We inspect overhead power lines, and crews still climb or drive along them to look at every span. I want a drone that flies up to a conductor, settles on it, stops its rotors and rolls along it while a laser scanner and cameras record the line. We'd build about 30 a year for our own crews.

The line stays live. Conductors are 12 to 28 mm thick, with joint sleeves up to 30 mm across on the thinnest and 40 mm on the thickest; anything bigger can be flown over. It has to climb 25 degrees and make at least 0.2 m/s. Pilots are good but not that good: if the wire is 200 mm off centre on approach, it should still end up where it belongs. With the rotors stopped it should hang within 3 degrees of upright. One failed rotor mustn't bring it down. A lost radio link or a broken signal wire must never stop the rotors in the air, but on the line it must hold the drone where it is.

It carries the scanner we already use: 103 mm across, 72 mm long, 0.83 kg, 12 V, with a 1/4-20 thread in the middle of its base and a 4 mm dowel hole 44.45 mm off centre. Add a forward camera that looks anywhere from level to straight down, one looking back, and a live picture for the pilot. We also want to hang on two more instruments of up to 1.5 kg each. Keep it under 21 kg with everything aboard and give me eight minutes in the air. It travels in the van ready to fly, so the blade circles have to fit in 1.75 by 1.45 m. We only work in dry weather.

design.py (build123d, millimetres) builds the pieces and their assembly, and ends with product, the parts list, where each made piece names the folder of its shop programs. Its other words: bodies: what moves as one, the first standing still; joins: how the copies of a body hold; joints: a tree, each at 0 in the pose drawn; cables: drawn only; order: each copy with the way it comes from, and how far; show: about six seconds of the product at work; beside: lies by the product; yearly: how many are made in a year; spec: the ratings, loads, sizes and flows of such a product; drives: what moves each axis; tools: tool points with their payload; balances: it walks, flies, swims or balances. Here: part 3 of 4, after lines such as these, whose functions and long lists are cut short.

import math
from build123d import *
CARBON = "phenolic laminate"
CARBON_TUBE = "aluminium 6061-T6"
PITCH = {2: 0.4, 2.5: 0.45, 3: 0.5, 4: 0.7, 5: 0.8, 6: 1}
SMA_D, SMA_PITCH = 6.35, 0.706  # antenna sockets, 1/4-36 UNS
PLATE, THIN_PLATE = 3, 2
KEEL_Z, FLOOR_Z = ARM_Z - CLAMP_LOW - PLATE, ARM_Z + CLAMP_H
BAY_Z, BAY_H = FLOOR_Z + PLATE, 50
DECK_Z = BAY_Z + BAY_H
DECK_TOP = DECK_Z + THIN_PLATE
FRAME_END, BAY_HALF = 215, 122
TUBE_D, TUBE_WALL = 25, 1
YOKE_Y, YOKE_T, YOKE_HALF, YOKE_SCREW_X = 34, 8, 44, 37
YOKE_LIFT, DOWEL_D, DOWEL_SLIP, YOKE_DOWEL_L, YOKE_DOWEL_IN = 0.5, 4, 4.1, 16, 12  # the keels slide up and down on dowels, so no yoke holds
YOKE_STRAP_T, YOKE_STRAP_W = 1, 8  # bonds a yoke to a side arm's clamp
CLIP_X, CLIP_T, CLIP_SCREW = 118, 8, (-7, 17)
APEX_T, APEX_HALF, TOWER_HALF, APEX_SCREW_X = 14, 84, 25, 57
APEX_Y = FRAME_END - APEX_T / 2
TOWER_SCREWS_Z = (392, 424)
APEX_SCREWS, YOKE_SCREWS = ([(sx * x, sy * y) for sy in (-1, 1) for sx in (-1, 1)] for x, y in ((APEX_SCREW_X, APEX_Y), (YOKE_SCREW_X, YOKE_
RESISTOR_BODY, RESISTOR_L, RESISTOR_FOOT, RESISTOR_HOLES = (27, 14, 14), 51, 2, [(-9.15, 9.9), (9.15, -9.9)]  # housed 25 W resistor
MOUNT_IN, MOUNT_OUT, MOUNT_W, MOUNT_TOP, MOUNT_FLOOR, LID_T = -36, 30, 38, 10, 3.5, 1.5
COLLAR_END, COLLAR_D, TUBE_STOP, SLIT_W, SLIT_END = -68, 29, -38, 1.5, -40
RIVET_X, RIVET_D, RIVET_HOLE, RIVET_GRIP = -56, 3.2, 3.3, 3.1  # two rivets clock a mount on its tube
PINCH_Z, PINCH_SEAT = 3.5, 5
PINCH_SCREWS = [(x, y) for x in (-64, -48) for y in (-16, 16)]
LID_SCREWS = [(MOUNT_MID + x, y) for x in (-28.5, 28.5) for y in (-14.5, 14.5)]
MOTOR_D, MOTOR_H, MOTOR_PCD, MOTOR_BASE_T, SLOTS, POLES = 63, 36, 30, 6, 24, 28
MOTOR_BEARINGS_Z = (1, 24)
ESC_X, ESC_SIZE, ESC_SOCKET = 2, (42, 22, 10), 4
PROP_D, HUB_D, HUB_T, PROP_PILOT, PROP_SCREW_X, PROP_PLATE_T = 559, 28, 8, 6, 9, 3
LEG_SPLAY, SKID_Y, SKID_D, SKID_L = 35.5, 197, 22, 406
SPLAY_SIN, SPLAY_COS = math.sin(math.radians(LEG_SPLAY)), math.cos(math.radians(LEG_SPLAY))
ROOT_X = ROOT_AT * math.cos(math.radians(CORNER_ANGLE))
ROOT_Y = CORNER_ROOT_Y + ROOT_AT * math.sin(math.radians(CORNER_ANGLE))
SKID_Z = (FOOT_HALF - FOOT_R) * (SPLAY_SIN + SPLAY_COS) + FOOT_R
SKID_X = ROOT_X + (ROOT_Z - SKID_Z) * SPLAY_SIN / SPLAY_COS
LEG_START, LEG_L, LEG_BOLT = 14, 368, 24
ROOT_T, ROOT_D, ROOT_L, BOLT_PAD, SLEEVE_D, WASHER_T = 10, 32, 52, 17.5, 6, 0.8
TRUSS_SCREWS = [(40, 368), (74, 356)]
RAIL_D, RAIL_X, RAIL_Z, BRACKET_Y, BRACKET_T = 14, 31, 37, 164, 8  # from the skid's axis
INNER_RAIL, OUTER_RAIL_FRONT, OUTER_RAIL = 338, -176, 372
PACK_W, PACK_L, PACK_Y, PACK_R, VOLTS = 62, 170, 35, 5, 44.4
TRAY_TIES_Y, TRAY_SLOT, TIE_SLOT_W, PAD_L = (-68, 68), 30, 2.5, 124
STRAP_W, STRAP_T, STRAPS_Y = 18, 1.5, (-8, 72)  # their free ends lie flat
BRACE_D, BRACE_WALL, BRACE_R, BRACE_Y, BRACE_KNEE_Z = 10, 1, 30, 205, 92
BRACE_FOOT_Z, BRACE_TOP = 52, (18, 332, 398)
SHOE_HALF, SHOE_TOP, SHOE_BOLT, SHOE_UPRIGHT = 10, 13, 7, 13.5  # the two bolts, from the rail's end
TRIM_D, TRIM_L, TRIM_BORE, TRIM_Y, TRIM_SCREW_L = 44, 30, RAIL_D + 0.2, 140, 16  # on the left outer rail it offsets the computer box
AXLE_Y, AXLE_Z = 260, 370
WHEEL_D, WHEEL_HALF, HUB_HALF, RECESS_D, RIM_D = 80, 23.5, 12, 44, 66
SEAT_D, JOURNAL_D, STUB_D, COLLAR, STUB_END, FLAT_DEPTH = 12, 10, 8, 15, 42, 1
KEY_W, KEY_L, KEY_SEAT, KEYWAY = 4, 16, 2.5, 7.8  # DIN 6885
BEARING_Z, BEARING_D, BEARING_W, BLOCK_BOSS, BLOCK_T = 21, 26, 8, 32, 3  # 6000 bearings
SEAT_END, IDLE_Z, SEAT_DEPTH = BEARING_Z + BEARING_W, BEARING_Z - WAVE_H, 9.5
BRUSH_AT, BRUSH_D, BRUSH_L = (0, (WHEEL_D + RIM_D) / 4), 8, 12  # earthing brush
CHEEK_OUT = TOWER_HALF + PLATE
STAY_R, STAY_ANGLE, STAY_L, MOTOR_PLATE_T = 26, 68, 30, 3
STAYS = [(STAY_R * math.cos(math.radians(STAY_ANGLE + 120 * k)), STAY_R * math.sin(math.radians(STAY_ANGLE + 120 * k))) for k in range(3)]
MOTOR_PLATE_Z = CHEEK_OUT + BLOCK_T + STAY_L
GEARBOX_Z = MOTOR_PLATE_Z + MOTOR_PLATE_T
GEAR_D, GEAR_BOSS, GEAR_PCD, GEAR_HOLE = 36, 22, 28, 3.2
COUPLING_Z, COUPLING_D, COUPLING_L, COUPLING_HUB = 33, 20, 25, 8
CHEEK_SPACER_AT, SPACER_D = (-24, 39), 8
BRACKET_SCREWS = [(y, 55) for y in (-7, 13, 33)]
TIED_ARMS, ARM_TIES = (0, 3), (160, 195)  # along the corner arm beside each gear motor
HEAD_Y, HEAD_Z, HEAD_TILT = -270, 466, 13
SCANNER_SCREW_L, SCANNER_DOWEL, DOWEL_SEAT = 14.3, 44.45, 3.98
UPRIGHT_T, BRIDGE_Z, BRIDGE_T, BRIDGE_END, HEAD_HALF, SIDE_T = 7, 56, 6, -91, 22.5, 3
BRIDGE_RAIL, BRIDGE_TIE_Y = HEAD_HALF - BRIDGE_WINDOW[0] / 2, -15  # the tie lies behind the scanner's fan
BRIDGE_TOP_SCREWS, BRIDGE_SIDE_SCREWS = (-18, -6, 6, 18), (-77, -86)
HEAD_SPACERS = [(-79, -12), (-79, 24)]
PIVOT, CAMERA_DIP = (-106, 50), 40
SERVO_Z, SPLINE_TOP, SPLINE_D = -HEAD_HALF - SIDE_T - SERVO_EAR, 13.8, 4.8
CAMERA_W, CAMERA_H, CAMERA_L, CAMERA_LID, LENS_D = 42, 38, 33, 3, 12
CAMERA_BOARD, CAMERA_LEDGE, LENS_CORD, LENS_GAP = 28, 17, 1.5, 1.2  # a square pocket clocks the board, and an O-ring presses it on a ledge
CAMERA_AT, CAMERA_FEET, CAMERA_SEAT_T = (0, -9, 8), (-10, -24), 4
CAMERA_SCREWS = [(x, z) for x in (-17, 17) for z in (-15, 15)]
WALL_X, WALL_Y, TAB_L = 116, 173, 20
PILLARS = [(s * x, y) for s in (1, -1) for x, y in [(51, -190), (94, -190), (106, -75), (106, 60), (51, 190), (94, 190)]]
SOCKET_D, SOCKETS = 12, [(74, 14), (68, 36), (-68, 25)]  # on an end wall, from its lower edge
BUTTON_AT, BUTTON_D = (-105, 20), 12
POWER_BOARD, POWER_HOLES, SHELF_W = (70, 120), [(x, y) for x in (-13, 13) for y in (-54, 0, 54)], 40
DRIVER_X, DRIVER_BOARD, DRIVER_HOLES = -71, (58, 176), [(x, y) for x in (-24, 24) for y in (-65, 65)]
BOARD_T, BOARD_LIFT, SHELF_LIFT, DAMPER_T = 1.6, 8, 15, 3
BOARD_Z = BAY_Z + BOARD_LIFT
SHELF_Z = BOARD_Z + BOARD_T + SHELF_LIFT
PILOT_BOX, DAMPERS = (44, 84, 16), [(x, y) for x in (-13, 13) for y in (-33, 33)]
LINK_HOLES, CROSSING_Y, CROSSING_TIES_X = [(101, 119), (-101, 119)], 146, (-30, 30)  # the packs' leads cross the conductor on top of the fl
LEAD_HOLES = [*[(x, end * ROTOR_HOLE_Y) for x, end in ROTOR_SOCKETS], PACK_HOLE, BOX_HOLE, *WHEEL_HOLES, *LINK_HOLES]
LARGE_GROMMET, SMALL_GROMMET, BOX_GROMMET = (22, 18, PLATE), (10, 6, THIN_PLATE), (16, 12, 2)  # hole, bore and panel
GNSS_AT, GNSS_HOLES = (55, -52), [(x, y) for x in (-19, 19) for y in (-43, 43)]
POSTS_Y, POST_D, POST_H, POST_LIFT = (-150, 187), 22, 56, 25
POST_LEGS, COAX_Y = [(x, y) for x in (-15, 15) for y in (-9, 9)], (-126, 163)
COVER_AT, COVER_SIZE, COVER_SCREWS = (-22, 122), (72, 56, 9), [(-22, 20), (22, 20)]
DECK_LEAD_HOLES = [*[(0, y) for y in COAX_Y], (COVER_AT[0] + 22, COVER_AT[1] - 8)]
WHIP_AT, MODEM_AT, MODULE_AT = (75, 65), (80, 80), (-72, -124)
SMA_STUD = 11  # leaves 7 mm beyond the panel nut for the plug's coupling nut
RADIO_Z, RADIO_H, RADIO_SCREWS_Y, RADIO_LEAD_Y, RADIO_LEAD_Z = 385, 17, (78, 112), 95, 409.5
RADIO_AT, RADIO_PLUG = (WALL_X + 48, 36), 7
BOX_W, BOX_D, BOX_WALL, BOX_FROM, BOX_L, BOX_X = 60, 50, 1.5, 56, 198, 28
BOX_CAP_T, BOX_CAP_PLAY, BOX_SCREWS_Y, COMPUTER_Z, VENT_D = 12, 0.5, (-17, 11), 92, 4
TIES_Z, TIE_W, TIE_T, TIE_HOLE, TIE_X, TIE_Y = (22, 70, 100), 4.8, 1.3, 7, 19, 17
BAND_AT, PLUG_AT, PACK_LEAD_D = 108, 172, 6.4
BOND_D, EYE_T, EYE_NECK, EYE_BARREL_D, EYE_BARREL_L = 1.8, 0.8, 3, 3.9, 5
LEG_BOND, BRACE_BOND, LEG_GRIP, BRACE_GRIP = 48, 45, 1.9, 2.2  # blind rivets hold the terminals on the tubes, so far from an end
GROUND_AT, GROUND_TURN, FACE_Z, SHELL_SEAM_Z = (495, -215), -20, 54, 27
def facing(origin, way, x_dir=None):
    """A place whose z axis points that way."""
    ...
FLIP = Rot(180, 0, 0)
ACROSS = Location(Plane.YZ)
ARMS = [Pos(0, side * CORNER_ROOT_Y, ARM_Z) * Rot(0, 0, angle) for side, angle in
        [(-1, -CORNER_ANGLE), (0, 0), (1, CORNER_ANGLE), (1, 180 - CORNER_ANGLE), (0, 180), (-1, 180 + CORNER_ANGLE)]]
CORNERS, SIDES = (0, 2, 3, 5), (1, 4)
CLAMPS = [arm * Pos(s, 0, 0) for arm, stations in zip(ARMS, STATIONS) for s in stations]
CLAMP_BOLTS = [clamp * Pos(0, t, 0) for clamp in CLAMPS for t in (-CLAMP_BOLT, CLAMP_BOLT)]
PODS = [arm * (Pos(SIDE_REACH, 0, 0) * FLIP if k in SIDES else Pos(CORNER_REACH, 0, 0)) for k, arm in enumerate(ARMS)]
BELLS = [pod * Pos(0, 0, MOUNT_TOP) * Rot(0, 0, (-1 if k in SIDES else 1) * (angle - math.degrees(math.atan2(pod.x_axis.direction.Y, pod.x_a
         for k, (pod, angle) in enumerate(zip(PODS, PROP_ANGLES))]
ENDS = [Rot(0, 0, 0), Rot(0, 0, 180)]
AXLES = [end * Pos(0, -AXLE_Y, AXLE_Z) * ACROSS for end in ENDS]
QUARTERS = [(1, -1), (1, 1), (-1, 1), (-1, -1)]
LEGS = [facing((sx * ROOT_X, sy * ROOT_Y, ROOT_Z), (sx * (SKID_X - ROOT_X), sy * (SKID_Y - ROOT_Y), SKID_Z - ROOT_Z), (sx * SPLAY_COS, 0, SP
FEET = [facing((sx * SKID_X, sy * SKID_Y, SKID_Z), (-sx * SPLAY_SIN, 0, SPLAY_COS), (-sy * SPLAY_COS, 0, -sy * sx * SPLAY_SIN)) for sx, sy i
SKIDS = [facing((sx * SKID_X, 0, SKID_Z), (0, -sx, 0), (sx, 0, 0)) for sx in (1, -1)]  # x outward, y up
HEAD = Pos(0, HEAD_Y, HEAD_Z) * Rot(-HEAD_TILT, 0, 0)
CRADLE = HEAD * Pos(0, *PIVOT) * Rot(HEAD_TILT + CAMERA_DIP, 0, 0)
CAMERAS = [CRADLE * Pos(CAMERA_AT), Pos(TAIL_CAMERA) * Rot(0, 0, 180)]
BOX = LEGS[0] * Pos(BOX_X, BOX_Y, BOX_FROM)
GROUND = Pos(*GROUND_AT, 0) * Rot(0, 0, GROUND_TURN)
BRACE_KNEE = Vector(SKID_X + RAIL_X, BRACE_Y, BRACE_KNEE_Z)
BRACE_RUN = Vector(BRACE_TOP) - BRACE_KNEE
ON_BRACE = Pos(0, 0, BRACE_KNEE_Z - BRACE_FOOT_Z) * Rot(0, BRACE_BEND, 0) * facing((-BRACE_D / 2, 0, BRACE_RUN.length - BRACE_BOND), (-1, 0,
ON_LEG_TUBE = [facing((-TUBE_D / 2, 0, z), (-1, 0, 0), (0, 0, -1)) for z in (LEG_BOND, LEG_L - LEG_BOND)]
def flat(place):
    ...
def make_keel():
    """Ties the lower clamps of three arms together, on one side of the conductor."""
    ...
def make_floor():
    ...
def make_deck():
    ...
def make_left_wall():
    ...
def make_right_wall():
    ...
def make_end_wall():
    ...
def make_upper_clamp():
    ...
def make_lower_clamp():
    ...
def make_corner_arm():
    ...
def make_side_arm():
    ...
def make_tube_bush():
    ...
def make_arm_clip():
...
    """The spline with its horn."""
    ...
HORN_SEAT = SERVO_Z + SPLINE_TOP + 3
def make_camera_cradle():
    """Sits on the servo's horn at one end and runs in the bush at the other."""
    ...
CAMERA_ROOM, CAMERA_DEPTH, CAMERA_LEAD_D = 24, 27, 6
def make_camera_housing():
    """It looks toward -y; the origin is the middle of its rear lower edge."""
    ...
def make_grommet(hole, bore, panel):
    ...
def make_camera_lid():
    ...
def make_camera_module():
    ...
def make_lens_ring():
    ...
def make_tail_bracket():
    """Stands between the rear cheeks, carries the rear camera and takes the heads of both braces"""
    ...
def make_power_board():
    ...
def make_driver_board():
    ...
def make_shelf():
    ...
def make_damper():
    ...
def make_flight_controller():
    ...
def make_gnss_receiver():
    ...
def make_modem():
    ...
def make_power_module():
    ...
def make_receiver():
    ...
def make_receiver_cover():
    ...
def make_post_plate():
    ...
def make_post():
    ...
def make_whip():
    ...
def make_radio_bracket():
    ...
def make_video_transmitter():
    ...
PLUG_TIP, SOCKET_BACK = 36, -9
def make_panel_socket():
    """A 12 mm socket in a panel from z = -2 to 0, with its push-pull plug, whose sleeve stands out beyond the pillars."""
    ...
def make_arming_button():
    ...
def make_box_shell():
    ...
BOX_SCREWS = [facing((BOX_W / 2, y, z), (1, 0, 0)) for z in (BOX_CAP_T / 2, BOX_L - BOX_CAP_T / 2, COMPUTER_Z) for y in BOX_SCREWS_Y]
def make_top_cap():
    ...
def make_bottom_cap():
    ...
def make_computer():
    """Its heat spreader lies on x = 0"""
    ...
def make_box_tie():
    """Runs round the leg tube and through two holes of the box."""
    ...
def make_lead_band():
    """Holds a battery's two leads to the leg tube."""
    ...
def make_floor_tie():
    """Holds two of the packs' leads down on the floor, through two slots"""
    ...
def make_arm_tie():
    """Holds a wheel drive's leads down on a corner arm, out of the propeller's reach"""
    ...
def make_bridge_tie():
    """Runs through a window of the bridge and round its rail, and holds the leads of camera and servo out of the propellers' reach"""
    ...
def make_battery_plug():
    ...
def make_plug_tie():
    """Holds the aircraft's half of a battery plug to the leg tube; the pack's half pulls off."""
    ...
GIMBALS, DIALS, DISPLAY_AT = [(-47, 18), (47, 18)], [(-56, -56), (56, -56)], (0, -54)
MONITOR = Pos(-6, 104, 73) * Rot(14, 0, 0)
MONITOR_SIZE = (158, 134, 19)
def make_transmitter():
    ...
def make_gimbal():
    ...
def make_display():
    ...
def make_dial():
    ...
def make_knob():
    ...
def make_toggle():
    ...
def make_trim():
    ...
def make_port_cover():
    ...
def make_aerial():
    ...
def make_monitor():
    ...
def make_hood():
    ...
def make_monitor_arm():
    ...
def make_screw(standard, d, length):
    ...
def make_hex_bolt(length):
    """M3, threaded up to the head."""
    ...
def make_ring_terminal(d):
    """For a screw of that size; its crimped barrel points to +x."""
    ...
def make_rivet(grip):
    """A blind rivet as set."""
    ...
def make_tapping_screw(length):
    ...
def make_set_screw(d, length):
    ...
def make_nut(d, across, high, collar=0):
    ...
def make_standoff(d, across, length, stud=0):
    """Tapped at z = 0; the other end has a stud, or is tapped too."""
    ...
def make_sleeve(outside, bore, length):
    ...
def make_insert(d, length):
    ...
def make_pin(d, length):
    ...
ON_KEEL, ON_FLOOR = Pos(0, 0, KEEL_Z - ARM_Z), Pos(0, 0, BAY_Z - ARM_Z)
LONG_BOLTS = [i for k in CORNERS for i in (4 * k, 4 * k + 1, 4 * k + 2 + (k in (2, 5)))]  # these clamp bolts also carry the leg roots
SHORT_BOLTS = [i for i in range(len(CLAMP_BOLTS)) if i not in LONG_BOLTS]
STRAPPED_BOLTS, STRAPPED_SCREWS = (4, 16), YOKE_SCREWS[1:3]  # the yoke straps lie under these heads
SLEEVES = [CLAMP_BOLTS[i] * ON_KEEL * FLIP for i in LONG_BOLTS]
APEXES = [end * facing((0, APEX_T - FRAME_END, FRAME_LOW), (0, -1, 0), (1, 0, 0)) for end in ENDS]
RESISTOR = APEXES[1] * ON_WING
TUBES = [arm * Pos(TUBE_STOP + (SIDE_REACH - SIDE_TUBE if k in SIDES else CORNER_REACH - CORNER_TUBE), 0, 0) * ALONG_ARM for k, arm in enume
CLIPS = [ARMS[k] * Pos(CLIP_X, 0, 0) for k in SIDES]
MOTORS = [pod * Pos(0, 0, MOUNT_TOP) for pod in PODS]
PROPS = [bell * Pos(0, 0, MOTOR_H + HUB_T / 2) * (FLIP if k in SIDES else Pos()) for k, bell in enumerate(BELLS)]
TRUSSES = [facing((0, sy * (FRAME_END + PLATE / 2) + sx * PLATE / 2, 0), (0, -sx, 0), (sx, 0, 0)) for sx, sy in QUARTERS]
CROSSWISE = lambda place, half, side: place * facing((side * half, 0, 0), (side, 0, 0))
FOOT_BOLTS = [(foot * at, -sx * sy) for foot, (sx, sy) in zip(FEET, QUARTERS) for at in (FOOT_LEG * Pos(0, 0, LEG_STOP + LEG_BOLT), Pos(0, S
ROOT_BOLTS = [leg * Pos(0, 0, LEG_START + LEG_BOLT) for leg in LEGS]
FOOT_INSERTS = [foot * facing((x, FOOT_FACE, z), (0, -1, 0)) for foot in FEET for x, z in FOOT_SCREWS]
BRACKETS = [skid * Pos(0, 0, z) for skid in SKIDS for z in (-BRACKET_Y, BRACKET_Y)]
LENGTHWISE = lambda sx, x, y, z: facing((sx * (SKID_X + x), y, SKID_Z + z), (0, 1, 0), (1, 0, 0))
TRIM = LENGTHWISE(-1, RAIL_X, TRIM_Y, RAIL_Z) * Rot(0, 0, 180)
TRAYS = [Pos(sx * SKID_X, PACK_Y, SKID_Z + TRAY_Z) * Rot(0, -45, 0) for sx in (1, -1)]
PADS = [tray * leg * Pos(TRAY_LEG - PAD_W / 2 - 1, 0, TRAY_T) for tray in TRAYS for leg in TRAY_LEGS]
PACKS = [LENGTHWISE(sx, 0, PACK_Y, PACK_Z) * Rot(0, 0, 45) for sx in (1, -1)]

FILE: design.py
SHOES = [Pos(sx * (SKID_X + RAIL_X), OUTER_RAIL_FRONT + OUTER_RAIL, SKID_Z + RAIL_Z) for sx in (1, -1)]
BRACES = [facing((sx * BRACE_KNEE.X, BRACE_Y, BRACE_FOOT_Z), (0, 0, 1), (sx * BRACE_RUN.X, BRACE_RUN.Y, 0)) for sx in (1, -1)]
IDLE = Rot(0, 0, STAY_ANGLE) * FLIP * Rot(0, 0, -STAY_ANGLE)  # turns a three-lobed piece over on to the idle side
HUBS = [axle * side for axle in AXLES for side in (Pos(), IDLE)]
BEARINGS = [hub * Pos(0, 0, z) for hub, z in zip(HUBS, 2 * (BEARING_Z, IDLE_Z))]
BRUSHES = [axle * Pos(*BRUSH_AT, -CHEEK_OUT) * FLIP for axle in AXLES]
GEARS = [axle * Pos(0, 0, GEARBOX_Z) * facing((0, 0, 0), (0, 0, -1), (0, 1, 0)) for axle in AXLES]
COUPLING_HUBS = [place for axle, gear in zip(AXLES, GEARS) for place in (axle * Pos(0, 0, COUPLING_Z), gear * Pos(0, 0, GEARBOX_Z - COUPLING_Z - COUPLING_L))]
CHEEK_FACES = lambda x, y: [Pos(x, y, s * CHEEK_OUT) * (FLIP if s < 0 else Pos()) for s in (1, -1)]
SCANNER = HEAD * facing((0, 0, 0), (0, -1, 0), (1, 0, 0))
HEAD_SCREWS = [HEAD * facing((s * (HEAD_HALF + SIDE_T), y, z), (s, 0, 0)) for s in (1, -1)
               for y, z in HEAD_SPACERS + [(y, BRIDGE_Z + BRIDGE_T / 2) for y in BRIDGE_SIDE_SCREWS]]
BRIDGE_TIE = HEAD * Pos(BRIDGE_RAIL / 2 - HEAD_HALF, BRIDGE_TIE_Y, BRIDGE_Z + BRIDGE_T)
SERVO = HEAD * facing((SERVO_Z, *PIVOT), (1, 0, 0), (0, 0, 1))
LENSES = [camera * facing((0, -CAMERA_L, CAMERA_H / 2), (0, -1, 0), (1, 0, 0)) for camera in CAMERAS]
END_WALLS = [end * facing((0, -WALL_Y + THIN_PLATE / 2, BAY_Z), (0, -1, 0), (1, 0, 0)) for end in ENDS]
SIDE_WALL = lambda sx: Pos(sx * WALL_X - THIN_PLATE / 2, 0, BAY_Z) * ACROSS
PANEL_SOCKETS = [wall_place * Pos(x, y, THIN_PLATE) for wall_place in END_WALLS for x, y in SOCKETS]
BUTTON = SIDE_WALL(1) * Pos(*BUTTON_AT, THIN_PLATE)
SMALL_GROMMETS = [*[Pos(x, y, DECK_TOP) for x, y in DECK_LEAD_HOLES], SIDE_WALL(1) * Pos(RADIO_LEAD_Y, RADIO_LEAD_Z - BAY_Z, THIN_PLATE)]
BOARD_LEGS = POWER_HOLES + [(DRIVER_X + x, y) for x, y in DRIVER_HOLES]
DAMPER_TOP = SHELF_Z + THIN_PLATE + DAMPER_T
POST_Z = DECK_TOP + POST_LIFT
POST_FEET = [(x, post + y) for post in POSTS_Y for x, y in POST_LEGS]
GNSS_SCREWS = [(GNSS_AT[0] + x, GNSS_AT[1] + y) for x, y in GNSS_HOLES]
COVER_BOLTS = [(COVER_AT[0] + x, COVER_AT[1] + y) for x, y in COVER_SCREWS]
PLUGS = [LEGS[k] * Pos(TUBE_D / 2 + 5, 0, PLUG_AT) for k in (1, 2)]
ON_FACE = lambda x, y, z=0: GROUND * Pos(x, y, FACE_Z + z)
LEG_TUBES = [leg * Pos(0, 0, LEG_START) for leg in LEGS]
CHEEK_SCREWS = [axle * at for axle in AXLES for z in TOWER_SCREWS_Z for at in CHEEK_FACES(AXLE_Y - APEX_Y, z - AXLE_Z)]
TONGUE_SCREWS = [AXLES[0] * at for x, y in BRACKET_SCREWS for at in CHEEK_FACES(x, y)]

# Ring terminals lie under these screws and nuts, and under rivets on legs and braces
POINTING = lambda place, *x_dir: facing(place.position, place.z_axis.direction, x_dir)
OVER_EYE = lambda bonded: Pos(0, 0, EYE_T * bonded)
BONDED_BOLTS = [3, 6, 10, 7, 15, 18, 22, 19]  # in each quarter, a bolt of the corner arm's outer clamp and one of the side arm's
BONDED_CHEEK_SCREWS, BONDED_TONGUE_SCREW = [1, 3, 5, 7, 6], 3  # those of the idle cheeks and the upper rear one of the driven side; the middle left one of the head
ARM_EYES = [POINTING(CLAMP_BOLTS[i] * ON_KEEL * FLIP, *((0, math.copysign(1, y), 0) if i // 4 in SIDES else (x, 0, 0))) for i in BONDED_BOLTS for x, y in [flat(CLAMP_BOLTS[i])]]
KEEL_EYES = [facing((sx * APEX_SCREW_X, sy * APEX_Y, KEEL_Z), (0, 0, -1), (sx, -sy, 0)) for sx, sy in QUARTERS]
LEG_EYES = [eye for place, (sx, sy) in zip(LEG_TUBES, QUARTERS) for eye in (place * ON_LEG_TUBE[0] * Rot(0, 0, 90 * sx * sy), place * ON_LEG_TUBE[1])]
BRACKET_EYES = [POINTING(place * BRACKET_PINCH[0], 0, 0, 1) for place in BRACKETS]
BRACE_EYES = [place * ON_BRACE * Rot(0, 0, turn) for place, turn in zip(BRACES, (0, 180))]
CHEEK_EYES = [POINTING(CHEEK_SCREWS[i], *((0, math.copysign(1, CHEEK_SCREWS[i].position.Y), -1) if i % 4 > 1 else (0, 0, 1))) for i in BONDED_CHEEK_SCREWS]
HEAD_EYE = POINTING(TONGUE_SCREWS[BONDED_TONGUE_SCREW], 0, 1, -1)

if __name__ == "__main__":
    cap, button = "ISO4762", "ISO7380"
    lower_clamp, upper_clamp = make_lower_clamp(), make_upper_clamp()
    keel, yoke, corner_arm, side_arm, tube_bush, arm_clip = make_keel(), make_yoke(), make_corner_arm(), make_side_arm(), make_tube_bush(), make_arm_clip()
    apex_block, motor_mount, mount_lid, speed_controller = make_apex_block(), make_motor_mount(), make_mount_lid(), make_speed_controller()
    motor_base, motor_stator, motor_bearing, motor_bell = make_motor_base(), make_motor_stator(), make_motor_bearing(), make_motor_bell()
    ccw_propeller, cw_propeller, propeller_plate = make_ccw_propeller(), make_cw_propeller(), make_propeller_plate()
    truss_plate, leg_tube, skid, foot, right_root, left_root = make_truss_plate(), make_leg_tube(), make_skid(), make_foot(), make_right_leg_root(), make_left_leg_root()
    rail_bracket, inner_rail, outer_rail, brace, brace_shoe = make_rail_bracket(), make_inner_rail(), make_outer_rail(), make_brace(), make_brace_shoe()
    tray, pad, battery, battery_end, strap = make_battery_tray(), make_battery_pad(), make_battery(), make_battery_end(), make_battery_strap()
    cheek, bearing_block, motor_plate, sensor_cap, sensor = make_cheek(), make_bearing_block(), make_motor_plate(), make_sensor_cap(), make_distance_sensor()
    idle_cheek, brush, wave_washer, lens_ring = make_idle_cheek(), make_earthing_brush(), make_wave_washer(), make_lens_ring()
    wheel, tread, axle, axle_ring, key, cheek_spacer = make_wheel(), make_tread(), make_axle(), make_axle_ring(), make_key(), make_cheek_spacer()
    bearing_inner, bearing_outer, coupling_hub, spider = make_bearing_inner(), make_bearing_outer(), make_coupling_hub(), make_coupling_spider()
    gearbox_front, gearbox_ring, gearbox_back = make_gearbox_front(), make_gearbox_ring(), make_gearbox_back()
    drive_motor, drive_brake, drive_shaft, magnet = make_drive_motor(), make_drive_brake(), make_drive_shaft(), make_pin(MAGNET_D, MAGNET_H)
    head_spacer, camera_housing, camera_lid, camera_module = make_head_spacer(), make_camera_housing(), make_camera_lid(), make_camera_module()
    grommet, large_grommet, small_grommet = make_grommet(CAMERA_LEAD_D, 3, CAMERA_L - CAMERA_DEPTH), make_grommet(*LARGE_GROMMET), make_grommet(*SMALL_GROMMET)
    end_wall, damper, post_plate, post, panel_socket = make_end_wall(), make_damper(), make_post_plate(), make_post(), make_panel_socket()
    tray_tie, box_tie, lead_band, battery_plug, plug_tie = make_tray_tie(), make_box_tie(), make_lead_band(), make_battery_plug(), make_plug_tie()
    gimbal, dial, knob, toggle, trim, aerial = make_gimbal(), make_dial(), make_knob(), make_toggle(), make_trim(), make_aerial()
    m2x5, m25x6, m25x8, m25x10 = make_screw(cap, 2, 5), make_screw(button, 2.5, 6), make_screw(cap, 2.5, 8), make_screw(cap, 2.5, 10)
    m3x6, m3x8, m3x10, m3x12, m3x25, m3x30 = (make_screw(button, 3, length) for length in (6, 8, 10, 12, 25, 30))
    m3x10_cap, m3x12_cap, m3x16_cap, m3x40_cap = (make_screw(cap, 3, length) for length in (10, 12, 16, 40))
    m3x45_hex, m3x55_hex, rivet = make_hex_bolt(45), make_hex_bolt(55), make_rivet(RIVET_GRIP)

    m4x8, m4x10, m5x12, m5x16, m5x20 = make_screw(button, 4, 8), make_screw(button, 4, 10), *(make_screw(button, 5, length) for length in (12, 16, 20))
    tapping_short, tapping_long, set_screw = make_tapping_screw(9.5), make_tapping_screw(13), make_set_screw(3, 6)
    m3_nut, m5_nut, sma_nut, m12_nut = make_nut(3, 5.5, 2.4, 4), make_nut(5, 8, 4.7), make_nut(SMA_D, 8, 2), make_nut(12, 14, 2)
    m3_eye, m4_eye, leg_rivet, brace_rivet = make_ring_terminal(3), make_ring_terminal(4), make_rivet(LEG_GRIP), make_rivet(BRACE_GRIP)
    yoke_dowel, yoke_strap, floor_tie, arm_tie = make_pin(DOWEL_D, YOKE_DOWEL_L), make_yoke_strap(), make_floor_tie(), make_arm_tie()
    m4_insert, stay, sleeve, washer = make_insert(4, 6), make_sleeve(6, 3, STAY_L), make_sleeve(SLEEVE_D, 3.2, ROOT_T), make_sleeve(9, 3.2, WASHER_T)
    pillar, board_leg, shelf_leg, post_leg = make_standoff(5, 8, BAY_H, 10), make_standoff(3, 5.5, BOARD_LIFT), make_standoff(3, 5.5, SHELF_LIFT, 6), make_standoff(3, 5.5, POST_LIFT)

    assembly = Compound(children=[
        *[end * Pos(0, 0, KEEL_Z) * keel for end in ENDS],  # Keel
        Pos(0, 0, FLOOR_Z) * make_floor(),  # Floor-1
        Pos(0, 0, DECK_Z) * make_deck(),  # Deck-1
        SIDE_WALL(1) * make_right_wall(),  # Right wall-1
        SIDE_WALL(-1) * make_left_wall(),  # Left wall-1
        *[place * end_wall for place in END_WALLS],  # End wall
        *[clamp * ACROSS * Rot(0, 0, 180) * lower_clamp for clamp in CLAMPS],  # Lower clamp
        *[clamp * ACROSS * upper_clamp for clamp in CLAMPS],  # Upper clamp
        *[CLAMP_BOLTS[i] * ON_FLOOR * yoke_strap for i in STRAPPED_BOLTS],  # Yoke strap
        *[CLAMP_BOLTS[i] * ON_FLOOR * Pos(0, 0, YOKE_STRAP_T * (i in STRAPPED_BOLTS)) * m3x45_hex for i in SHORT_BOLTS],  # Clamp bolt
        *[place * m3_eye for place in ARM_EYES],  # Arm terminal
        *[CLAMP_BOLTS[i] * ON_KEEL * FLIP * OVER_EYE(i in BONDED_BOLTS) * m3_nut for i in SHORT_BOLTS],  # Clamp nut
        *[CLAMP_BOLTS[i] * ON_FLOOR * m3x55_hex for i in LONG_BOLTS],  # Long clamp bolt
        *[place * sleeve for place in SLEEVES],  # Root sleeve
        *[place * Pos(0, 0, ROOT_T) * washer for place in SLEEVES],  # Root washer
        *[place * Pos(0, 0, ROOT_T + WASHER_T) * m3_nut for place in SLEEVES],  # Sleeve nut
        *[TUBES[k] * corner_arm for k in CORNERS],  # Corner arm
        *[TUBES[k] * side_arm for k in SIDES],  # Side arm
        *[place * tube_bush for place in TUBES],  # Tube bush
        *[clamp * ON_FLOOR * m3x12 for clamp in CLAMPS[::2]],  # Arm screw
        *[place * arm_clip for place in CLIPS],  # Arm clip
        *[place * Pos(CLIP_SCREW[0], s * CLIP_SCREW[1], 0) * ON_FLOOR * tapping_short for place in CLIPS for s in (-1, 1)],  # Clip screw
        *[place * apex_block for place in APEXES],  # Apex block
        *[end * facing((0, YOKE_T / 2 - YOKE_Y, FRAME_LOW), (0, -1, 0), (1, 0, 0)) * yoke for end in ENDS],  # Yoke
        *[Pos(x, y, FRAME_LOW + YOKE_LIFT + YOKE_DOWEL_IN) * FLIP * yoke_dowel for x, y in YOKE_SCREWS],  # Yoke dowel
        *[Pos(x, y, BAY_Z + YOKE_STRAP_T * ((x, y) in STRAPPED_SCREWS)) * m4x10 for x, y in APEX_SCREWS + YOKE_SCREWS],  # Floor screw
        *[place * m4_eye for place in KEEL_EYES],  # Keel terminal
        *[place * OVER_EYE(True) * m4x10 for place in KEEL_EYES],  # Keel screw
        RESISTOR * make_brake_resistor(),  # Brake resistor-1
        *[RESISTOR * Pos(x, y, RESISTOR_FOOT) * m3x8 for x, y in RESISTOR_HOLES],  # Resistor screw
        *[pod * motor_mount for pod in PODS],  # Motor mount
        *[pod * Pos(x, y, PINCH_Z) * m25x10 for pod in PODS for x, y in PINCH_SCREWS],  # Collar screw
        *[pod * facing((RIVET_X, 0, s * COLLAR_D / 2), (0, 0, s)) * rivet for pod in PODS for s in (1, -1)],  # Collar rivet
        *[pod * Pos(0, 0, -MOUNT_TOP) * mount_lid for pod in PODS],  # Mount lid
        *[pod * Pos(x, y, -MOUNT_TOP) * FLIP * m25x6 for pod in PODS for x, y in LID_SCREWS],  # Lid screw
        *[pod * Pos(ESC_X, 0, LID_T - MOUNT_TOP) * speed_controller for pod in PODS],  # Speed controller
        *[place * motor_base for place in MOTORS],  # Motor base
        *[place * motor_stator for place in MOTORS],  # Motor stator
        *[place * Pos(0, 0, z) * motor_bearing for place in MOTORS for z in MOTOR_BEARINGS_Z],  # Motor bearing
        *[place * motor_bell for place in BELLS],  # Motor bell
        *[place * Rot(0, 0, 45 + 90 * k) * Pos(MOTOR_PCD / 2, 0, -MOUNT_FLOOR) * FLIP * m4x8 for place in MOTORS for k in range(4)],  # Motor screw
        *[place * ccw_propeller for place in PROPS[1::2]],  # CCW propeller
        *[place * cw_propeller for place in PROPS[0::2]],  # CW propeller
        *[place * Pos(0, 0, MOTOR_H + HUB_T) * propeller_plate for place in BELLS],  # Propeller plate
        *[place * Pos(s * PROP_SCREW_X, 0, MOTOR_H + HUB_T + PROP_PLATE_T) * m3x16_cap for place in BELLS for s in (-1, 1)],  # Propeller screw
        *[place * truss_plate for place in TRUSSES],  # Truss plate
        *[facing((sx * x, sy * (FRAME_END + PLATE), z), (0, sy, 0)) * m4x10 for sx, sy in QUARTERS for x, z in TRUSS_SCREWS],  # Truss screw
        *[place * leg_tube for place in LEG_TUBES],  # Leg tube
        *[place * m3_eye for place in LEG_EYES],  # Leg terminal
        *[place * OVER_EYE(True) * leg_rivet for place in LEG_EYES],  # Leg rivet
        *[end * Pos(ROOT_X, -ROOT_Y, KEEL_Z) * right_root for end in ENDS],  # Right leg root
        *[end * Pos(-ROOT_X, -ROOT_Y, KEEL_Z) * left_root for end in ENDS],  # Left leg root
        *[CROSSWISE(place, BOLT_PAD, -1) * m3x40_cap for place in ROOT_BOLTS],  # Root bolt
        *[CROSSWISE(place, BOLT_PAD, 1) * m3_nut for place in ROOT_BOLTS],  # Root nut
        *[place * foot for place in FEET],  # Foot
        *[place * m4_insert for place in FOOT_INSERTS],  # Foot insert
        *[place * Pos(0, 0, PLATE) * m4x8 for place in FOOT_INSERTS],  # Foot screw
        *[CROSSWISE(place, BOLT_PAD, -out) * m3x40_cap for place, out in FOOT_BOLTS],  # Foot bolt
        *[CROSSWISE(place, BOLT_PAD, out) * m3_nut for place, out in FOOT_BOLTS],  # Foot nut
        *[facing((sx * SKID_X, -SKID_L / 2, SKID_Z), (0, 1, 0), (sx * SPLAY_COS, 0, SPLAY_SIN)) * skid for sx in (1, -1)],  # Skid
        *[place * rail_bracket for place in BRACKETS],  # Rail bracket
        *[place * at * m3x10_cap for place in BRACKETS for at in BRACKET_PINCH[1:]],  # Bracket screw
        *[place * m3_eye for place in BRACKET_EYES],  # Bracket terminal
        *[place * OVER_EYE(True) * m3x12_cap for place in BRACKET_EYES],  # Inner bracket screw
        *[LENGTHWISE(sx, -RAIL_X, -INNER_RAIL / 2, RAIL_Z) * inner_rail for sx in (1, -1)],  # Inner rail
        *[LENGTHWISE(sx, RAIL_X, OUTER_RAIL_FRONT, RAIL_Z) * outer_rail for sx in (1, -1)],  # Outer rail
        TRIM * make_trim_weight(),  # Trim weight-1
        TRIM * facing((RAIL_D / 2 + TRIM_SCREW_L, 0, 0), (1, 0, 0)) * make_set_screw(5, TRIM_SCREW_L),  # Trim screw-1
        *[place * tray for place in TRAYS],  # Battery tray
        *[place * leg * Pos(0, y, 0) * tray_tie for place in TRAYS for leg in TRAY_LEGS for y in TRAY_TIES_Y],  # Tray tie
        *[place * pad for place in PADS],  # Battery pad
        *[place * battery for place in PACKS],  # Battery
        *[place * FLIP * Pos(0, 0, PACK_L / 2) * battery_end for place in PACKS],  # Battery end
        *[Pos(0, y, 0) * place * strap for place in SKIDS for y in STRAPS_Y],  # Battery strap
        *[place * battery_plug for place in PLUGS],  # Battery plug
        *[LEGS[k] * Pos(0, 0, PLUG_AT - 10) * plug_tie for k in (1, 2)],  # Plug tie
        *[LEGS[k] * Pos(0, 0, BAND_AT) * lead_band for k in (1, 2)],  # Lead band
        *[Pos(x, CROSSING_Y, BAY_Z) * floor_tie for x in CROSSING_TIES_X],  # Floor tie
        *[place * brace for place in BRACES],  # Brace
        *[place * m3_eye for place in BRACE_EYES],  # Brace terminal
        *[place * OVER_EYE(True) * brace_rivet for place in BRACE_EYES],  # Brace rivet
        *[place * brace_shoe for place in SHOES],  # Brace shoe
        *[CROSSWISE(place * Pos(0, -SHOE_BOLT, 0), SHOE_HALF, sx) * m3x25 for place, sx in zip(SHOES, (1, -1))],  # Shoe bolt
        *[CROSSWISE(place * Pos(0, -SHOE_BOLT, 0), SHOE_HALF, -sx) * m3_nut for place, sx in zip(SHOES, (1, -1))],  # Shoe nut
        *[place * Pos(0, -SHOE_UPRIGHT, -SHOE_HALF) * FLIP * m3x30 for place in SHOES],  # Upright shoe bolt
        *[place * Pos(0, -SHOE_UPRIGHT, SHOE_TOP) * m3_nut for place in SHOES],  # Upright shoe nut
        *[place * Pos(0, 0, TOWER_HALF) * cheek for place in AXLES],  # Cheek
        *[place * Pos(0, 0, -CHEEK_OUT) * idle_cheek for place in AXLES],  # Idle cheek
        *[place * brush for place in BRUSHES],  # Earthing brush
        *[place * m4_eye for place in CHEEK_EYES],  # Cheek terminal
        *[place * OVER_EYE(i in BONDED_CHEEK_SCREWS) * m4x10 for i, place in enumerate(CHEEK_SCREWS)],  # Cheek screw
        *[place * Pos(*CHEEK_SPACER_AT) * cheek_spacer for place in AXLES],  # Cheek spacer
        *[place * at * m3x8 for place in AXLES for at in CHEEK_FACES(*CHEEK_SPACER_AT)],  # Spacer screw
        *[place * Pos(0, 0, CHEEK_OUT) * bearing_block for place in HUBS],  # Bearing block
        *[place * bearing_outer for place in BEARINGS],  # Bearing outer ring
        *[place * bearing_inner for place in BEARINGS],  # Bearing inner ring
        *[place * Pos(0, 0, BEARING_W) * wave_washer for place in BEARINGS[1::2]],  # Wave washer
        *[place * axle for place in AXLES],  # Axle
        *[place * facing((SEAT_D / 2 - KEY_SEAT, 0, 0), (1, 0, 0), (0, 0, 1)) * key for place in AXLES],  # Key
        *[place * wheel for place in AXLES],  # Wheel
        *[place * tread for place in AXLES],  # Tread
        *[place * Pos(0, 0, HUB_HALF) * axle_ring for place in AXLES],  # Axle ring
        *[place * Pos(0, 0, -AXLE_END) * magnet for place in AXLES],  # Axle magnet
        *[place * Pos(0, 0, CHEEK_OUT + BLOCK_T) * sensor_cap for place in HUBS[1::2]],  # Sensor cap
        *[place * Pos(0, 0, CHEEK_OUT + BLOCK_T + 4) * sensor for place in HUBS[1::2]],  # Distance sensor
        *[place * Pos(x, y, TOWER_HALF) * FLIP * tapping_long for place in HUBS[1::2] for x, y in STAYS],  # Cap screw
        *[place * Pos(x, y, CHEEK_OUT + BLOCK_T) * stay for place in AXLES for x, y in STAYS],  # Motor stay
        *[place * Pos(x, y, TOWER_HALF) * FLIP * m3x12 for place in AXLES for x, y in STAYS],  # Block screw
        *[place * Pos(0, 0, MOTOR_PLATE_Z) * motor_plate for place in AXLES],  # Motor plate
        *[place * Pos(x, y, GEARBOX_Z) * m3x8 for place in AXLES for x, y in STAYS],  # Stay screw
        *[place * Rot(0, 0, 45 + 90 * k) * Pos(GEAR_PCD / 2, 0, MOTOR_PLATE_T) * m3x8 for place in GEARS for k in range(4)],  # Gearbox screw
        *[place * gearbox_front for place in GEARS],  # Gearbox front
        *[place * Pos(0, 0, -GEAR_FRONT) * gearbox_ring for place in GEARS],  # Gearbox ring
        *[place * Pos(0, 0, GEAR_BACK - GEAR_L) * gearbox_back for place in GEARS],  # Gearbox back
        *[place * Pos(0, 0, -GEAR_L) * drive_motor for place in GEARS],  # Drive motor
        *[place * Pos(0, 0, -GEAR_L - CAN_L) * drive_brake for place in GEARS],  # Drive brake
        *[place * drive_shaft for place in GEARS],  # Drive shaft
        *[place * coupling_hub for place in COUPLING_HUBS],  # Coupling hub
        *[place * Pos(0, 0, COUPLING_Z + COUPLING_HUB + 0.5) * spider for place in AXLES],  # Coupling spider
        *[place * facing((STUB_D / 2 - FLAT_DEPTH + 6, 0, COUPLING_HUB / 2), (1, 0, 0)) * set_screw for place in COUPLING_HUBS],  # Set screw
        *[ARMS[k] * Pos(along, 0, 0) * arm_tie for k in TIED_ARMS for along in ARM_TIES],  # Arm tie
        Pos(0, HEAD_Y, HEAD_Z) * ACROSS * make_scanner_bracket(),  # Scanner bracket-1
        HEAD_EYE * m3_eye,  # Head terminal-1
        *[place * OVER_EYE(i == BONDED_TONGUE_SCREW) * m3x10 for i, place in enumerate(TONGUE_SCREWS)],  # Head screw
        SCANNER * make_scanner(),  # Scanner-1
        SCANNER * make_scanner_window(),  # Scanner window-1
        SCANNER * Pos(0, 0, -UPRIGHT_T) * FLIP * make_screw(cap, 6.35, SCANNER_SCREW_L),  # Scanner screw-1
        SCANNER * Pos(0, SCANNER_DOWEL, -UPRIGHT_T) * make_pin(DOWEL_D, 12),  # Scanner pin-1
        HEAD * Pos(0, 0, BRIDGE_Z) * make_bridge(),  # Bridge-1
        *[HEAD * Pos(x, UPRIGHT_T / 2, BRIDGE_Z + BRIDGE_T) * m3x12 for x in BRIDGE_TOP_SCREWS],  # Bridge screw
        BRIDGE_TIE * make_bridge_tie(),  # Bridge tie-1
        HEAD * Pos(HEAD_HALF, 0, 0) * ACROSS * make_pivot_plate(),  # Pivot plate-1
        HEAD * Pos(-HEAD_HALF - SIDE_T, 0, 0) * ACROSS * make_servo_plate(),  # Servo plate-1
        *[HEAD * Pos(0, y, z) * ACROSS * head_spacer for y, z in HEAD_SPACERS],  # Head spacer
        *[place * m3x8 for place in HEAD_SCREWS],  # Side plate screw
        HEAD * Pos(HEAD_HALF - 1, *PIVOT) * ACROSS * make_pivot_bush(),  # Pivot bush-1
        SERVO * make_servo_case(),  # Servo case-1
        CRADLE * facing((SERVO_Z, 0, 0), (1, 0, 0), (0, 0, 1)) * make_servo_output(),  # Servo output-1
        *[HEAD * facing((SERVO_Z, y, z), (-1, 0, 0)) * m2x5 for y, z in SERVO_SCREWS],  # Servo screw
        CRADLE * make_camera_cradle(),  # Camera cradle-1
        CRADLE * facing((HORN_SEAT, 0, 0), (1, 0, 0)) * make_screw(cap, 2, 6),  # Horn screw-1
        *[place * camera_housing for place in CAMERAS],  # Camera housing
        *[place * facing((0, 0, CAMERA_H / 2), (0, 1, 0)) * grommet for place in CAMERAS],  # Grommet
        *[place * camera_lid for place in LENSES],  # Camera lid
        *[place * camera_module for place in LENSES],  # Camera module
        *[place * Pos(0, 0, -LENS_GAP / 2) * lens_ring for place in LENSES],  # Lens ring
        *[place * Pos(x, y, CAMERA_LID) * m25x8 for place in LENSES for x, y in CAMERA_SCREWS],  # Camera lid screw
        *[place * Pos(0, y, -CAMERA_SEAT_T) * FLIP * m3x8 for place in CAMERAS for y in CAMERA_FEET],  # Camera screw
        Pos(0, AXLE_Y, AXLE_Z) * make_tail_bracket(),  # Tail bracket-1
        *[AXLES[1] * at * tapping_long for x, y in BRACKET_SCREWS for at in CHEEK_FACES(x, y)],  # Tail screw
        *[Pos(x, y, BAY_Z) * large_grommet for x, y in LEAD_HOLES],  # Floor grommet
        *[place * small_grommet for place in SMALL_GROMMETS],  # Bay grommet
        *[Pos(x, y, BAY_Z) * pillar for x, y in PILLARS],  # Pillar
        *[Pos(x, y, FLOOR_Z) * FLIP * m5x16 for x, y in PILLARS],  # Pillar screw
        *[Pos(x, y, DECK_TOP) * m5_nut for x, y in PILLARS + GNSS_SCREWS],  # Deck nut
        *[Pos(0, s * APEX_Y, DECK_TOP) * m4x10 for s in (-1, 1)],  # Deck screw
        *[Pos(x, y, BAY_Z) * board_leg for x, y in BOARD_LEGS],  # Board leg
        *[Pos(x, y, FLOOR_Z) * FLIP * m3x6 for x, y in BOARD_LEGS],  # Board leg screw
        Pos(0, 0, BOARD_Z) * make_power_board(),  # Power board-1
        Pos(DRIVER_X, 0, BOARD_Z) * make_driver_board(),  # Driver board-1
        *[Pos(x, y, BOARD_Z + BOARD_T) * m3x6 for x, y in BOARD_LEGS[len(POWER_HOLES):]],  # Board screw
        *[Pos(x, y, SHELF_Z) * FLIP * shelf_leg for x, y in POWER_HOLES],  # Shelf leg
        Pos(0, 0, SHELF_Z) * make_shelf(),  # Shelf-1
        *[Pos(x, y, SHELF_Z + THIN_PLATE) * m3x6 for x, y in POWER_HOLES],  # Shelf screw
        *[Pos(x, y, SHELF_Z + THIN_PLATE) * damper for x, y in DAMPERS],  # Damper
        Pos(0, 0, DAMPER_TOP) * make_flight_controller(),  # Flight controller-1
        Pos(*MODEM_AT, BAY_Z) * make_modem(),  # Telemetry radio-1
        Pos(*MODULE_AT, BAY_Z) * make_power_module(),  # Power module-1
        Pos(*GNSS_AT, DECK_Z) * FLIP * make_gnss_receiver(),  # GNSS receiver-1
        *[Pos(x, y, DECK_Z - 3) * FLIP * m5x12 for x, y in GNSS_SCREWS],  # Receiver screw
        Pos(COVER_AT[0], COVER_AT[1] - 8, DECK_TOP) * Pos(-8, 0, 0) * make_receiver(),  # Command receiver-1
        Pos(*COVER_AT, DECK_TOP) * make_receiver_cover(),  # Receiver cover-1
        *[Pos(x, y, DECK_Z) * FLIP * m5x20 for x, y in COVER_BOLTS],  # Cover screw
        *[Pos(x, y, DECK_TOP + COVER_SIZE[2]) * m5_nut for x, y in COVER_BOLTS],  # Cover nut
        *[Pos(x, y, DECK_TOP) * post_leg for x, y in POST_FEET],  # Post leg
        *[Pos(x, y, DECK_Z) * FLIP * m3x8 for x, y in POST_FEET],  # Post leg screw
        *[Pos(0, y, POST_Z) * post_plate for y in POSTS_Y],  # Post plate
        *[Pos(x, y, POST_Z + THIN_PLATE) * m3x8 for x, y in POST_FEET],  # Post plate screw
        *[Pos(0, y, POST_Z + THIN_PLATE) * post for y in POSTS_Y],  # GNSS antenna
        *[Pos(place) * FLIP * sma_nut for place in [*[(0, y, POST_Z) for y in POSTS_Y], (*WHIP_AT, DECK_Z)]],  # Antenna nut
        Pos(*WHIP_AT, DECK_TOP) * make_whip(),  # Whip antenna-1
        Pos(WALL_X + THIN_PLATE / 2, 0, RADIO_Z) * make_radio_bracket(),  # Radio bracket-1
        *[facing((WALL_X - THIN_PLATE / 2, y, RADIO_Z + RADIO_H / 2), (-1, 0, 0)) * tapping_short for y in RADIO_SCREWS_Y],  # Radio screw
        Pos(*RADIO_AT, RADIO_Z + RADIO_H) * make_video_transmitter(),  # Video transmitter-1
        *[place * panel_socket for place in PANEL_SOCKETS],  # Panel socket
        BUTTON * make_arming_button(),  # Arming button-1
        *[place * Pos(0, 0, -THIN_PLATE) * FLIP * m12_nut for place in [*PANEL_SOCKETS, BUTTON]],  # Panel nut
        BOX * make_box_shell(),  # Box shell-1
        BOX * make_top_cap(),  # Top cap-1
        BOX * FLIP * make_grommet(*BOX_GROMMET),  # Box grommet-1
        BOX * Pos(0, 0, BOX_L) * FLIP * make_bottom_cap(),  # Bottom cap-1
        BOX * Pos(BOX_W / 2 - BOX_WALL, 0, COMPUTER_Z) * make_computer(),  # Computer-1
        *[BOX * at * tapping_short for at in BOX_SCREWS[:4]],  # Box screw

        *[BOX * at * m3x8 for at in BOX_SCREWS[4:]],  # Computer screw
        *[BOX * Pos(0, 0, z) * box_tie for z in TIES_Z[:2]],  # Box tie
        BOX * Pos(0, 0, TIES_Z[2]) * box_tie,  # Lower box tie-1
        GROUND * make_transmitter(),  # Transmitter-1
        *[ON_FACE(x, y, -12) * gimbal for x, y in GIMBALS],  # Gimbal
        ON_FACE(*DISPLAY_AT, -5) * make_display(),  # Display-1
        *[ON_FACE(x, y) * dial for x, y in DIALS],  # Dial
        *[ON_FACE(x, 66) * knob for x in (-30, 30)],  # Knob
        *[ON_FACE(s * x, y) * toggle for s in (-1, 1) for x, y in [(56, 74), (72, 62)]],  # Toggle
        *[ON_FACE(s * x, y) * Rot(0, 0, turn) * trim for s in (-1, 1) for x, y, turn in [(26, -20, 0), (13, 8, 90)]],  # Trim
        GROUND * facing((0, -86, 27), (0, -1, 0), (1, 0, 0)) * make_port_cover(),  # Port cover-1
        GROUND * facing((45, 86, 27), (0, 1, 0)) * aerial,  # Aerial-1
        GROUND * MONITOR * facing((50, MONITOR_SIZE[1], 13), (0, 1, 0)) * aerial,  # Aerial-2
        GROUND * make_monitor_arm(),  # Monitor arm-1
        GROUND * MONITOR * make_monitor(),  # Monitor-1
        GROUND * MONITOR * Pos(0, 0, MONITOR_SIZE[2]) * make_hood(),  # Hood-1
    ])


# ---- the product


def made(folder, material, finish):
    return {"folder": folder, "material": material, "finish": finish}


def bought(name, finish, material, grams, *threads):
    return {"bought": name, "finish": finish, "material": material, "grams": grams, **({"threads": list(threads)} if threads else {})}


def thread(male, d, start, end, pitch=None):
    return {"male": male, "d": d, "pitch": pitch or PITCH[d], "from": list(start), "to": list(end)}


def tapped_ring(d, pcd, depth):
    return [thread(False, d, (sx * pcd / 8 ** 0.5, sy * pcd / 8 ** 0.5, 0), (sx * pcd / 8 ** 0.5, sy * pcd / 8 ** 0.5, depth)) for sx, sy in QUARTERS]


def standard(name, *pieces, finish="stainless steel"):
    return {piece: {"bought": name, "finish": finish} for piece in pieces}


def nylon_screw(length):
    return bought(f"nylon button head screw M5 x {length}", "white plastic", "PA6", 0.5, thread(True, 5, (0, 0, 0), (0, 0, -length)))


def standoff(kind, d, length, stud, grams):
    finish, material = {"nylon": ("white plastic", "PA6"), "steel": ("zinc steel", "zinc steel")}[kind]
    threads = [thread(False, d, (0, 0, 0), (0, 0, 3 * d if stud else length))] + [thread(True, d, (0, 0, length), (0, 0, length + stud))] * bool(stud)
    return bought(f"{kind} hexagon standoff M{d} x {length}" + f" + {stud}" * bool(stud), finish, material, grams, *threads)


WEAVE, BLACK, BRIGHT = "#1c1d20 plastic", "black anodised", "aluminium"
DARK_PRINT, WHITE_PRINT = "#2a2b2e plastic", "white plastic"
AL, SHEET_AL = "aluminium 6061-T6", "aluminium 5052-H32"
MOTOR = "brushless outrunner motor 5515, 170 KV, 24 slots, 28 poles, 52 V, 30 A"
GEAR_MOTOR = "DC motor with 36 mm planetary gearbox 51:1 and spring-applied brake of 0.06 N m, 24 V, 1.4 A, 110 rpm, 1.5 N m"
COUPLING, SERVO_NAME = "jaw coupling 20 x 25, bores 8, 5 N m", "micro servo with metal gears, 5 V, 0.18 N m"
SCANNER_NAME, PACK = "laser scanner, 16 channels, 12 V, 8 W", "lithium polymer battery pack 6S, 22.2 V, 10 Ah, 25 C, with protection, thermistor and a built-in fuse of 200 A, 60 V"
GROUND_SET = "radio control set: 16-channel transmitter with hooded 7 inch monitor"

PIECES = {
    **{name: made(name.lower().replace(" ", "_"), material, finish) for names, material, finish in [
        (["Keel", "Floor", "Deck", "Right wall", "Left wall", "End wall", "Truss plate", "Shelf", "Post plate"], CARBON, WEAVE),
        (["Corner arm", "Side arm", "Leg tube", "Skid", "Inner rail", "Outer rail"], CARBON_TUBE, BLACK),
        (["Lower clamp", "Upper clamp", "Apex block", "Yoke", "Motor mount", "Rail bracket", "Bearing block"], AL, BLACK),
        (["Wheel"], AL, "#4a4744 anodised"),  # masked under the tread and on the rims, where the brush runs
        (["Scanner bracket", "Bridge", "Camera housing", "Cheek spacer", "Head spacer", "Axle ring"], AL, BRIGHT),
        (["Mount lid", "Propeller plate", "Battery tray"], SHEET_AL, BLACK),
        (["Cheek", "Idle cheek", "Yoke strap", "Motor plate", "Pivot plate", "Servo plate", "Camera lid"], SHEET_AL, BRIGHT),
        (["Brace"], "aluminium 6061-T4", BRIGHT),
        (["Box shell"], "aluminium 6063-T6", "#1b2029 anodised"),
        (["Axle"], "stainless steel 303", "stainless steel"),
        (["Trim weight"], "free-cutting steel 11SMnPb30", "zinc steel"),
        (["Tread"], "rubber EPDM", "#3a2c22 rubber"),  # a conductive, carbon-filled compound, which bonds the craft to the line
        (["Battery pad", "Damper"], "foam", "black foam"),
        (["Right leg root", "Left leg root", "Foot", "Brace shoe", "Tail bracket", "Top cap", "Bottom cap"], "PA12", DARK_PRINT),
        (["Arm clip", "Sensor cap", "Camera cradle", "Receiver cover", "Radio bracket"], "PA12", WHITE_PRINT),
        (["Power board", "Driver board"], "FR4", "green plastic")] for name in names},
    "Speed controller": bought("brushless speed controller 40 A, 52 V, opto-isolated, set to 29 A and 5600 rpm at most", "black plastic", "circuit board", 32),
    "Motor base": bought(MOTOR, BLACK, "aluminium", 55, *tapped_ring(4, MOTOR_PCD, MOTOR_BASE_T)),
    "Motor stator": bought(MOTOR, "copper", "copper on silicon steel", 165),
    "Motor bearing": bought(MOTOR, "steel", "bearing steel", 4),
    "Motor bell": bought(MOTOR, BLACK, "aluminium and steel", 97, *[thread(False, 3, (s * PROP_SCREW_X, 0, MOTOR_H), (s * PROP_SCREW_X, 0, MOTOR_H - 6)) for s in (-1, 1)]),
    "CCW propeller": bought("carbon propeller 22 x 7, anticlockwise", "#3c3e44 plastic", "carbon fibre", 56),
    "CW propeller": bought("carbon propeller 22 x 7, clockwise", "#3c3e44 plastic", "carbon fibre", 56),
    "Battery": bought(PACK, "#a9adb0 plastic", "lithium polymer", 1420),
    "Battery end": bought(PACK, "#2b2628 plastic", "PVC", 2),
    "Battery strap": {**bought("hook-and-loop strap 18 x 400", "black fabric", "fabric", 9), "flexible": True},
    "Battery plug": bought("anti-spark battery plug and socket, 2 poles, 200 A", "#d8322c plastic", "PA6", 26),
    **{name: bought("weatherproof nylon cable tie, 4.8 wide, 200 long", "black plastic", "pa66", 1) for name in ("Plug tie", "Arm tie")},
    **{name: bought("weatherproof nylon cable tie, 4.8 wide, 120 long", "black plastic", "pa66", 0.6) for name in ("Tray tie", "Floor tie", "Bridge tie")},
    "Lead band": bought("hook-and-loop cable tie 10 x 150", "white fabric", "fabric", 2),
    "Box tie": bought("weatherproof nylon cable tie, 4.8 wide, 300 long", "white plastic", "pa66", 2),
    "Lower box tie": bought("weatherproof nylon cable tie, 4.8 wide, 300 long", "black plastic", "pa66", 2),
    "Gearbox front": bought(GEAR_MOTOR, "blackened steel", "steel and zinc", 40, *tapped_ring(3, GEAR_PCD, -7)),
    "Gearbox ring": bought(GEAR_MOTOR, "steel", "steel", 110),
    "Gearbox back": bought(GEAR_MOTOR, "blackened steel", "steel and zinc", 32),
    "Drive motor": bought(GEAR_MOTOR, "zinc steel", "zinc steel", 215),
    "Drive brake": bought(GEAR_MOTOR, "black plastic", "steel", 60),
    "Drive shaft": bought(GEAR_MOTOR, "steel", "steel C45", 11),
    "Coupling hub": bought(COUPLING, BRIGHT, "aluminium", 7, thread(False, 3, (COUPLING_D / 2, 0, COUPLING_HUB / 2), (STUB_D / 2, 0, COUPLING_HUB / 2))),
    "Coupling spider": bought(COUPLING, "#b81f3c plastic", "TPU", 1.5),
    "Distance sensor": bought("magnetic angle sensor module, 5 V", "#1f7a70 plastic", "circuit board", 1),
    "Key": bought("parallel key DIN6885 A 4 x 4 x 16, steel C45", "steel", "steel C45", 1.9),
    "Wave washer": {**bought("wave spring washer for bearing 6000, 25.6 x 21.4 x 0.3, 40 N", "steel", "spring steel", 0.4), "flexible": True},
    "Earthing brush": bought("sprung carbon earthing brush in a brass holder, 8 mm", "brass", "brass", 4),
    "Brake resistor": bought("aluminium-housed resistor 22 ohm, 25 W", "#b8923a anodised", "aluminium", 14),
    "Tube bush": bought("nylon open bush for a bore of 23", "black plastic", "PA6", 0.8),
    **{name: {**bought("blind rivet 3.2 x 6, dome, aluminium, grip 1.5 to 3.5", BLACK, "aluminium", 0.34), "set": True} for name in ("Collar rivet", "Leg rivet", "Brace rivet")},
    **{f"{name} terminal": bought("bare crimp ring terminal M3, tinned copper, to 2.5 mm2", "nickel", "copper", 0.5) for name in ("Arm", "Leg", "Bracket", "Brace", "Head")},
    **{f"{name} terminal": bought("bare crimp ring terminal M4, tinned copper, to 2.5 mm2", "nickel", "copper", 0.6) for name in ("Keel", "Cheek")},
    "Root sleeve": bought("aluminium round spacer M3 x 10, plain, outside 6", BRIGHT, "aluminium", 0.55),
    "Root washer": bought("large or penny washer ISO7093 M3, 9 x 0.8, zinc steel", "zinc steel", "zinc steel", 0.35),
    "Trim screw": bought("set screw with brass tip M5 x 16", "stainless steel", "stainless steel 304", 1.8, thread(True, 5, (0, 0, 0), (0, 0, -TRIM_SCREW_L))),
    "Motor stay": bought("aluminium round spacer M3 x 30, threaded, outside 6", BRIGHT, "aluminium", 1.8, thread(False, 3, (0, 0, 0), (0, 0, STAY_L))),
    "Scanner": bought(SCANNER_NAME, "#d4d6d8 anodised", "aluminium", 800, thread(False, 6.35, (0, 0, 0), (0, 0, 9), 1.27)),
    "Scanner window": bought(SCANNER_NAME, "#0c1a3c plastic", "PC", 30),
    "Scanner screw": bought("socket cap screw 1/4-20 x 9/16", "stainless steel", "stainless steel 304", 6, thread(True, 6.35, (0, 0, 0), (0, 0, -SCANNER_SCREW_L), 1.27)),
    "Pivot bush": bought("polymer flanged plain bearing, bore 8, outside 10, 5.5 long", "dark grey plastic", "acetal (POM)", 0.4),
    "Servo case": bought(SERVO_NAME, "black plastic", "pa6, glass-filled", 12.7),
    "Servo output": bought(SERVO_NAME, "brass", "brass", 0.7, thread(False, 2, (0, 0, SPLINE_TOP), (0, 0, SPLINE_TOP - 4.5))),
    "Camera module": bought("board camera with M12 lens, 12 V, 1 W", "black plastic", "circuit board", 12),
    "Grommet": bought("rubber cable bush, hole 6, wall 6, cable 3", "black rubber", "rubber EPDM", 0.3),
    "Floor grommet": bought("rubber grommet, hole 22, panel 3, bore 18", "black rubber", "rubber EPDM", 1.3),
    "Box grommet": bought("rubber grommet, hole 16, panel 2, bore 12", "black rubber", "rubber EPDM", 0.8),
    "Bay grommet": bought("rubber grommet, hole 10, panel 2, bore 6", "black rubber", "rubber EPDM", 0.4),
    "Flight controller": bought("flight controller with gyros, accelerometers and barometer, two supply inputs, 5 V, 3 W", "dark grey plastic", "ABS", 60),
    "Power module": bought("step-down power module for a flight controller, 60 V to 5 V, 3 A", "black plastic", "circuit board", 18),
    "Telemetry radio": bought("telemetry radio 868 MHz, 5 V, 1 W", "black plastic", "circuit board", 25),
    "GNSS receiver": bought("two-antenna satellite receiver, 5 V, 2 W", BLACK, "aluminium", 70),
    "GNSS antenna": bought("helical satellite antenna with SMA bulkhead socket", "black plastic", "ABS", 22, thread(True, SMA_D, (0, 0, 0), (0, 0, -SMA_STUD), SMA_PITCH)),
    "Whip antenna": bought("hinged whip antenna 868 MHz with SMA bulkhead socket", "#d9ddd6 plastic", "ABS", 12, thread(True, SMA_D, (0, 0, 0), (0, 0, -SMA_STUD), SMA_PITCH)),
    "Antenna nut": bought("SMA panel nut 1/4-36", "nickel", "brass", 0.5, thread(False, SMA_D, (0, 0, 0), (0, 0, 2), SMA_PITCH)),
    "Command receiver": bought("radio control receiver 2.4 GHz with two relay contacts for remote stop, 5 V", "black plastic", "circuit board", 12),
    "Video transmitter": bought("video transmitter 5.8 GHz with hinged antenna, 12 V, 4 W", "#232833 plastic", "aluminium", 55),
    "Panel socket": bought("push-pull circular connector 12 mm, 8 pins, 5 A, panel socket with plug", "nickel", "brass", 18, thread(True, 12, (0, 0, 0), (0, 0, SOCKET_BACK), 1)),
    "Arming button": bought("latching push button 12 mm, 2 changeover poles, 2 A", "white plastic", "PA6", 6, thread(True, 12, (0, 0, 0), (0, 0, -12), 1)),
    "Panel nut": bought("panel nut M12 x 1", "nickel", "brass", 1, thread(False, 12, (0, 0, 0), (0, 0, 2), 1)),
    "Computer": bought("embedded computer with recorder and two camera inputs, 12 V, 10 W", BLACK, "aluminium", 260, *[thread(False, 3, (0, y, 0), (-8, y, 0)) for y in BOX_SCREWS_Y]),
    "Pillar": standoff("nylon", 5, BAY_H, 10, 3.2),
    "Board leg": standoff("steel", 3, BOARD_LIFT, 0, 1.2),
    "Shelf leg": standoff("steel", 3, SHELF_LIFT, 6, 2.9),
    "Post leg": standoff("nylon", 3, POST_LIFT, 0, 0.6),
    "Pillar screw": nylon_screw(16),
    "Receiver screw": nylon_screw(12),
    "Cover screw": nylon_screw(20),
    **{name: bought("nylon nut M5", "white plastic", "PA6", 0.2, thread(False, 5, (0, 0, 0), (0, 0, 4.7))) for name in ("Deck nut", "Cover nut")},
    **{name: bought(GROUND_SET, finish, "ABS", grams) for name, finish, grams in [
        ("Transmitter", "white plastic", 590), ("Gimbal", "#4b4950 plastic", 30), ("Display", "#8f9a92 plastic", 12), ("Dial", "#3d3944 plastic", 3),
        ("Knob", "#55535a plastic", 2), ("Toggle", "chrome", 2), ("Trim", "#4b4950 plastic", 0.5), ("Port cover", "#8c8680 plastic", 1),
        ("Aerial", "black plastic", 7), ("Monitor arm", "black plastic", 25), ("Monitor", "black plastic", 260), ("Hood", "black plastic", 50)]},
    **standard("BEARING 6000", "Bearing outer ring", "Bearing inner ring", finish="steel"),
    **standard("MAGNET 6x3", "Axle magnet", finish="nickel"),  # magnetised across its diameter
    **standard("ORING 12x1.5", "Lens ring", finish="black rubber"),
    **standard("ISO2338 4x12", "Scanner pin"),
    **standard("ISO2338 4x16", "Yoke dowel"),
    **standard("INSERT M4x6", "Foot insert", finish="brass"),
    **standard("ISO10511 M3", "Clamp nut", "Sleeve nut", "Root nut", "Foot nut", "Shoe nut", "Upright shoe nut"),
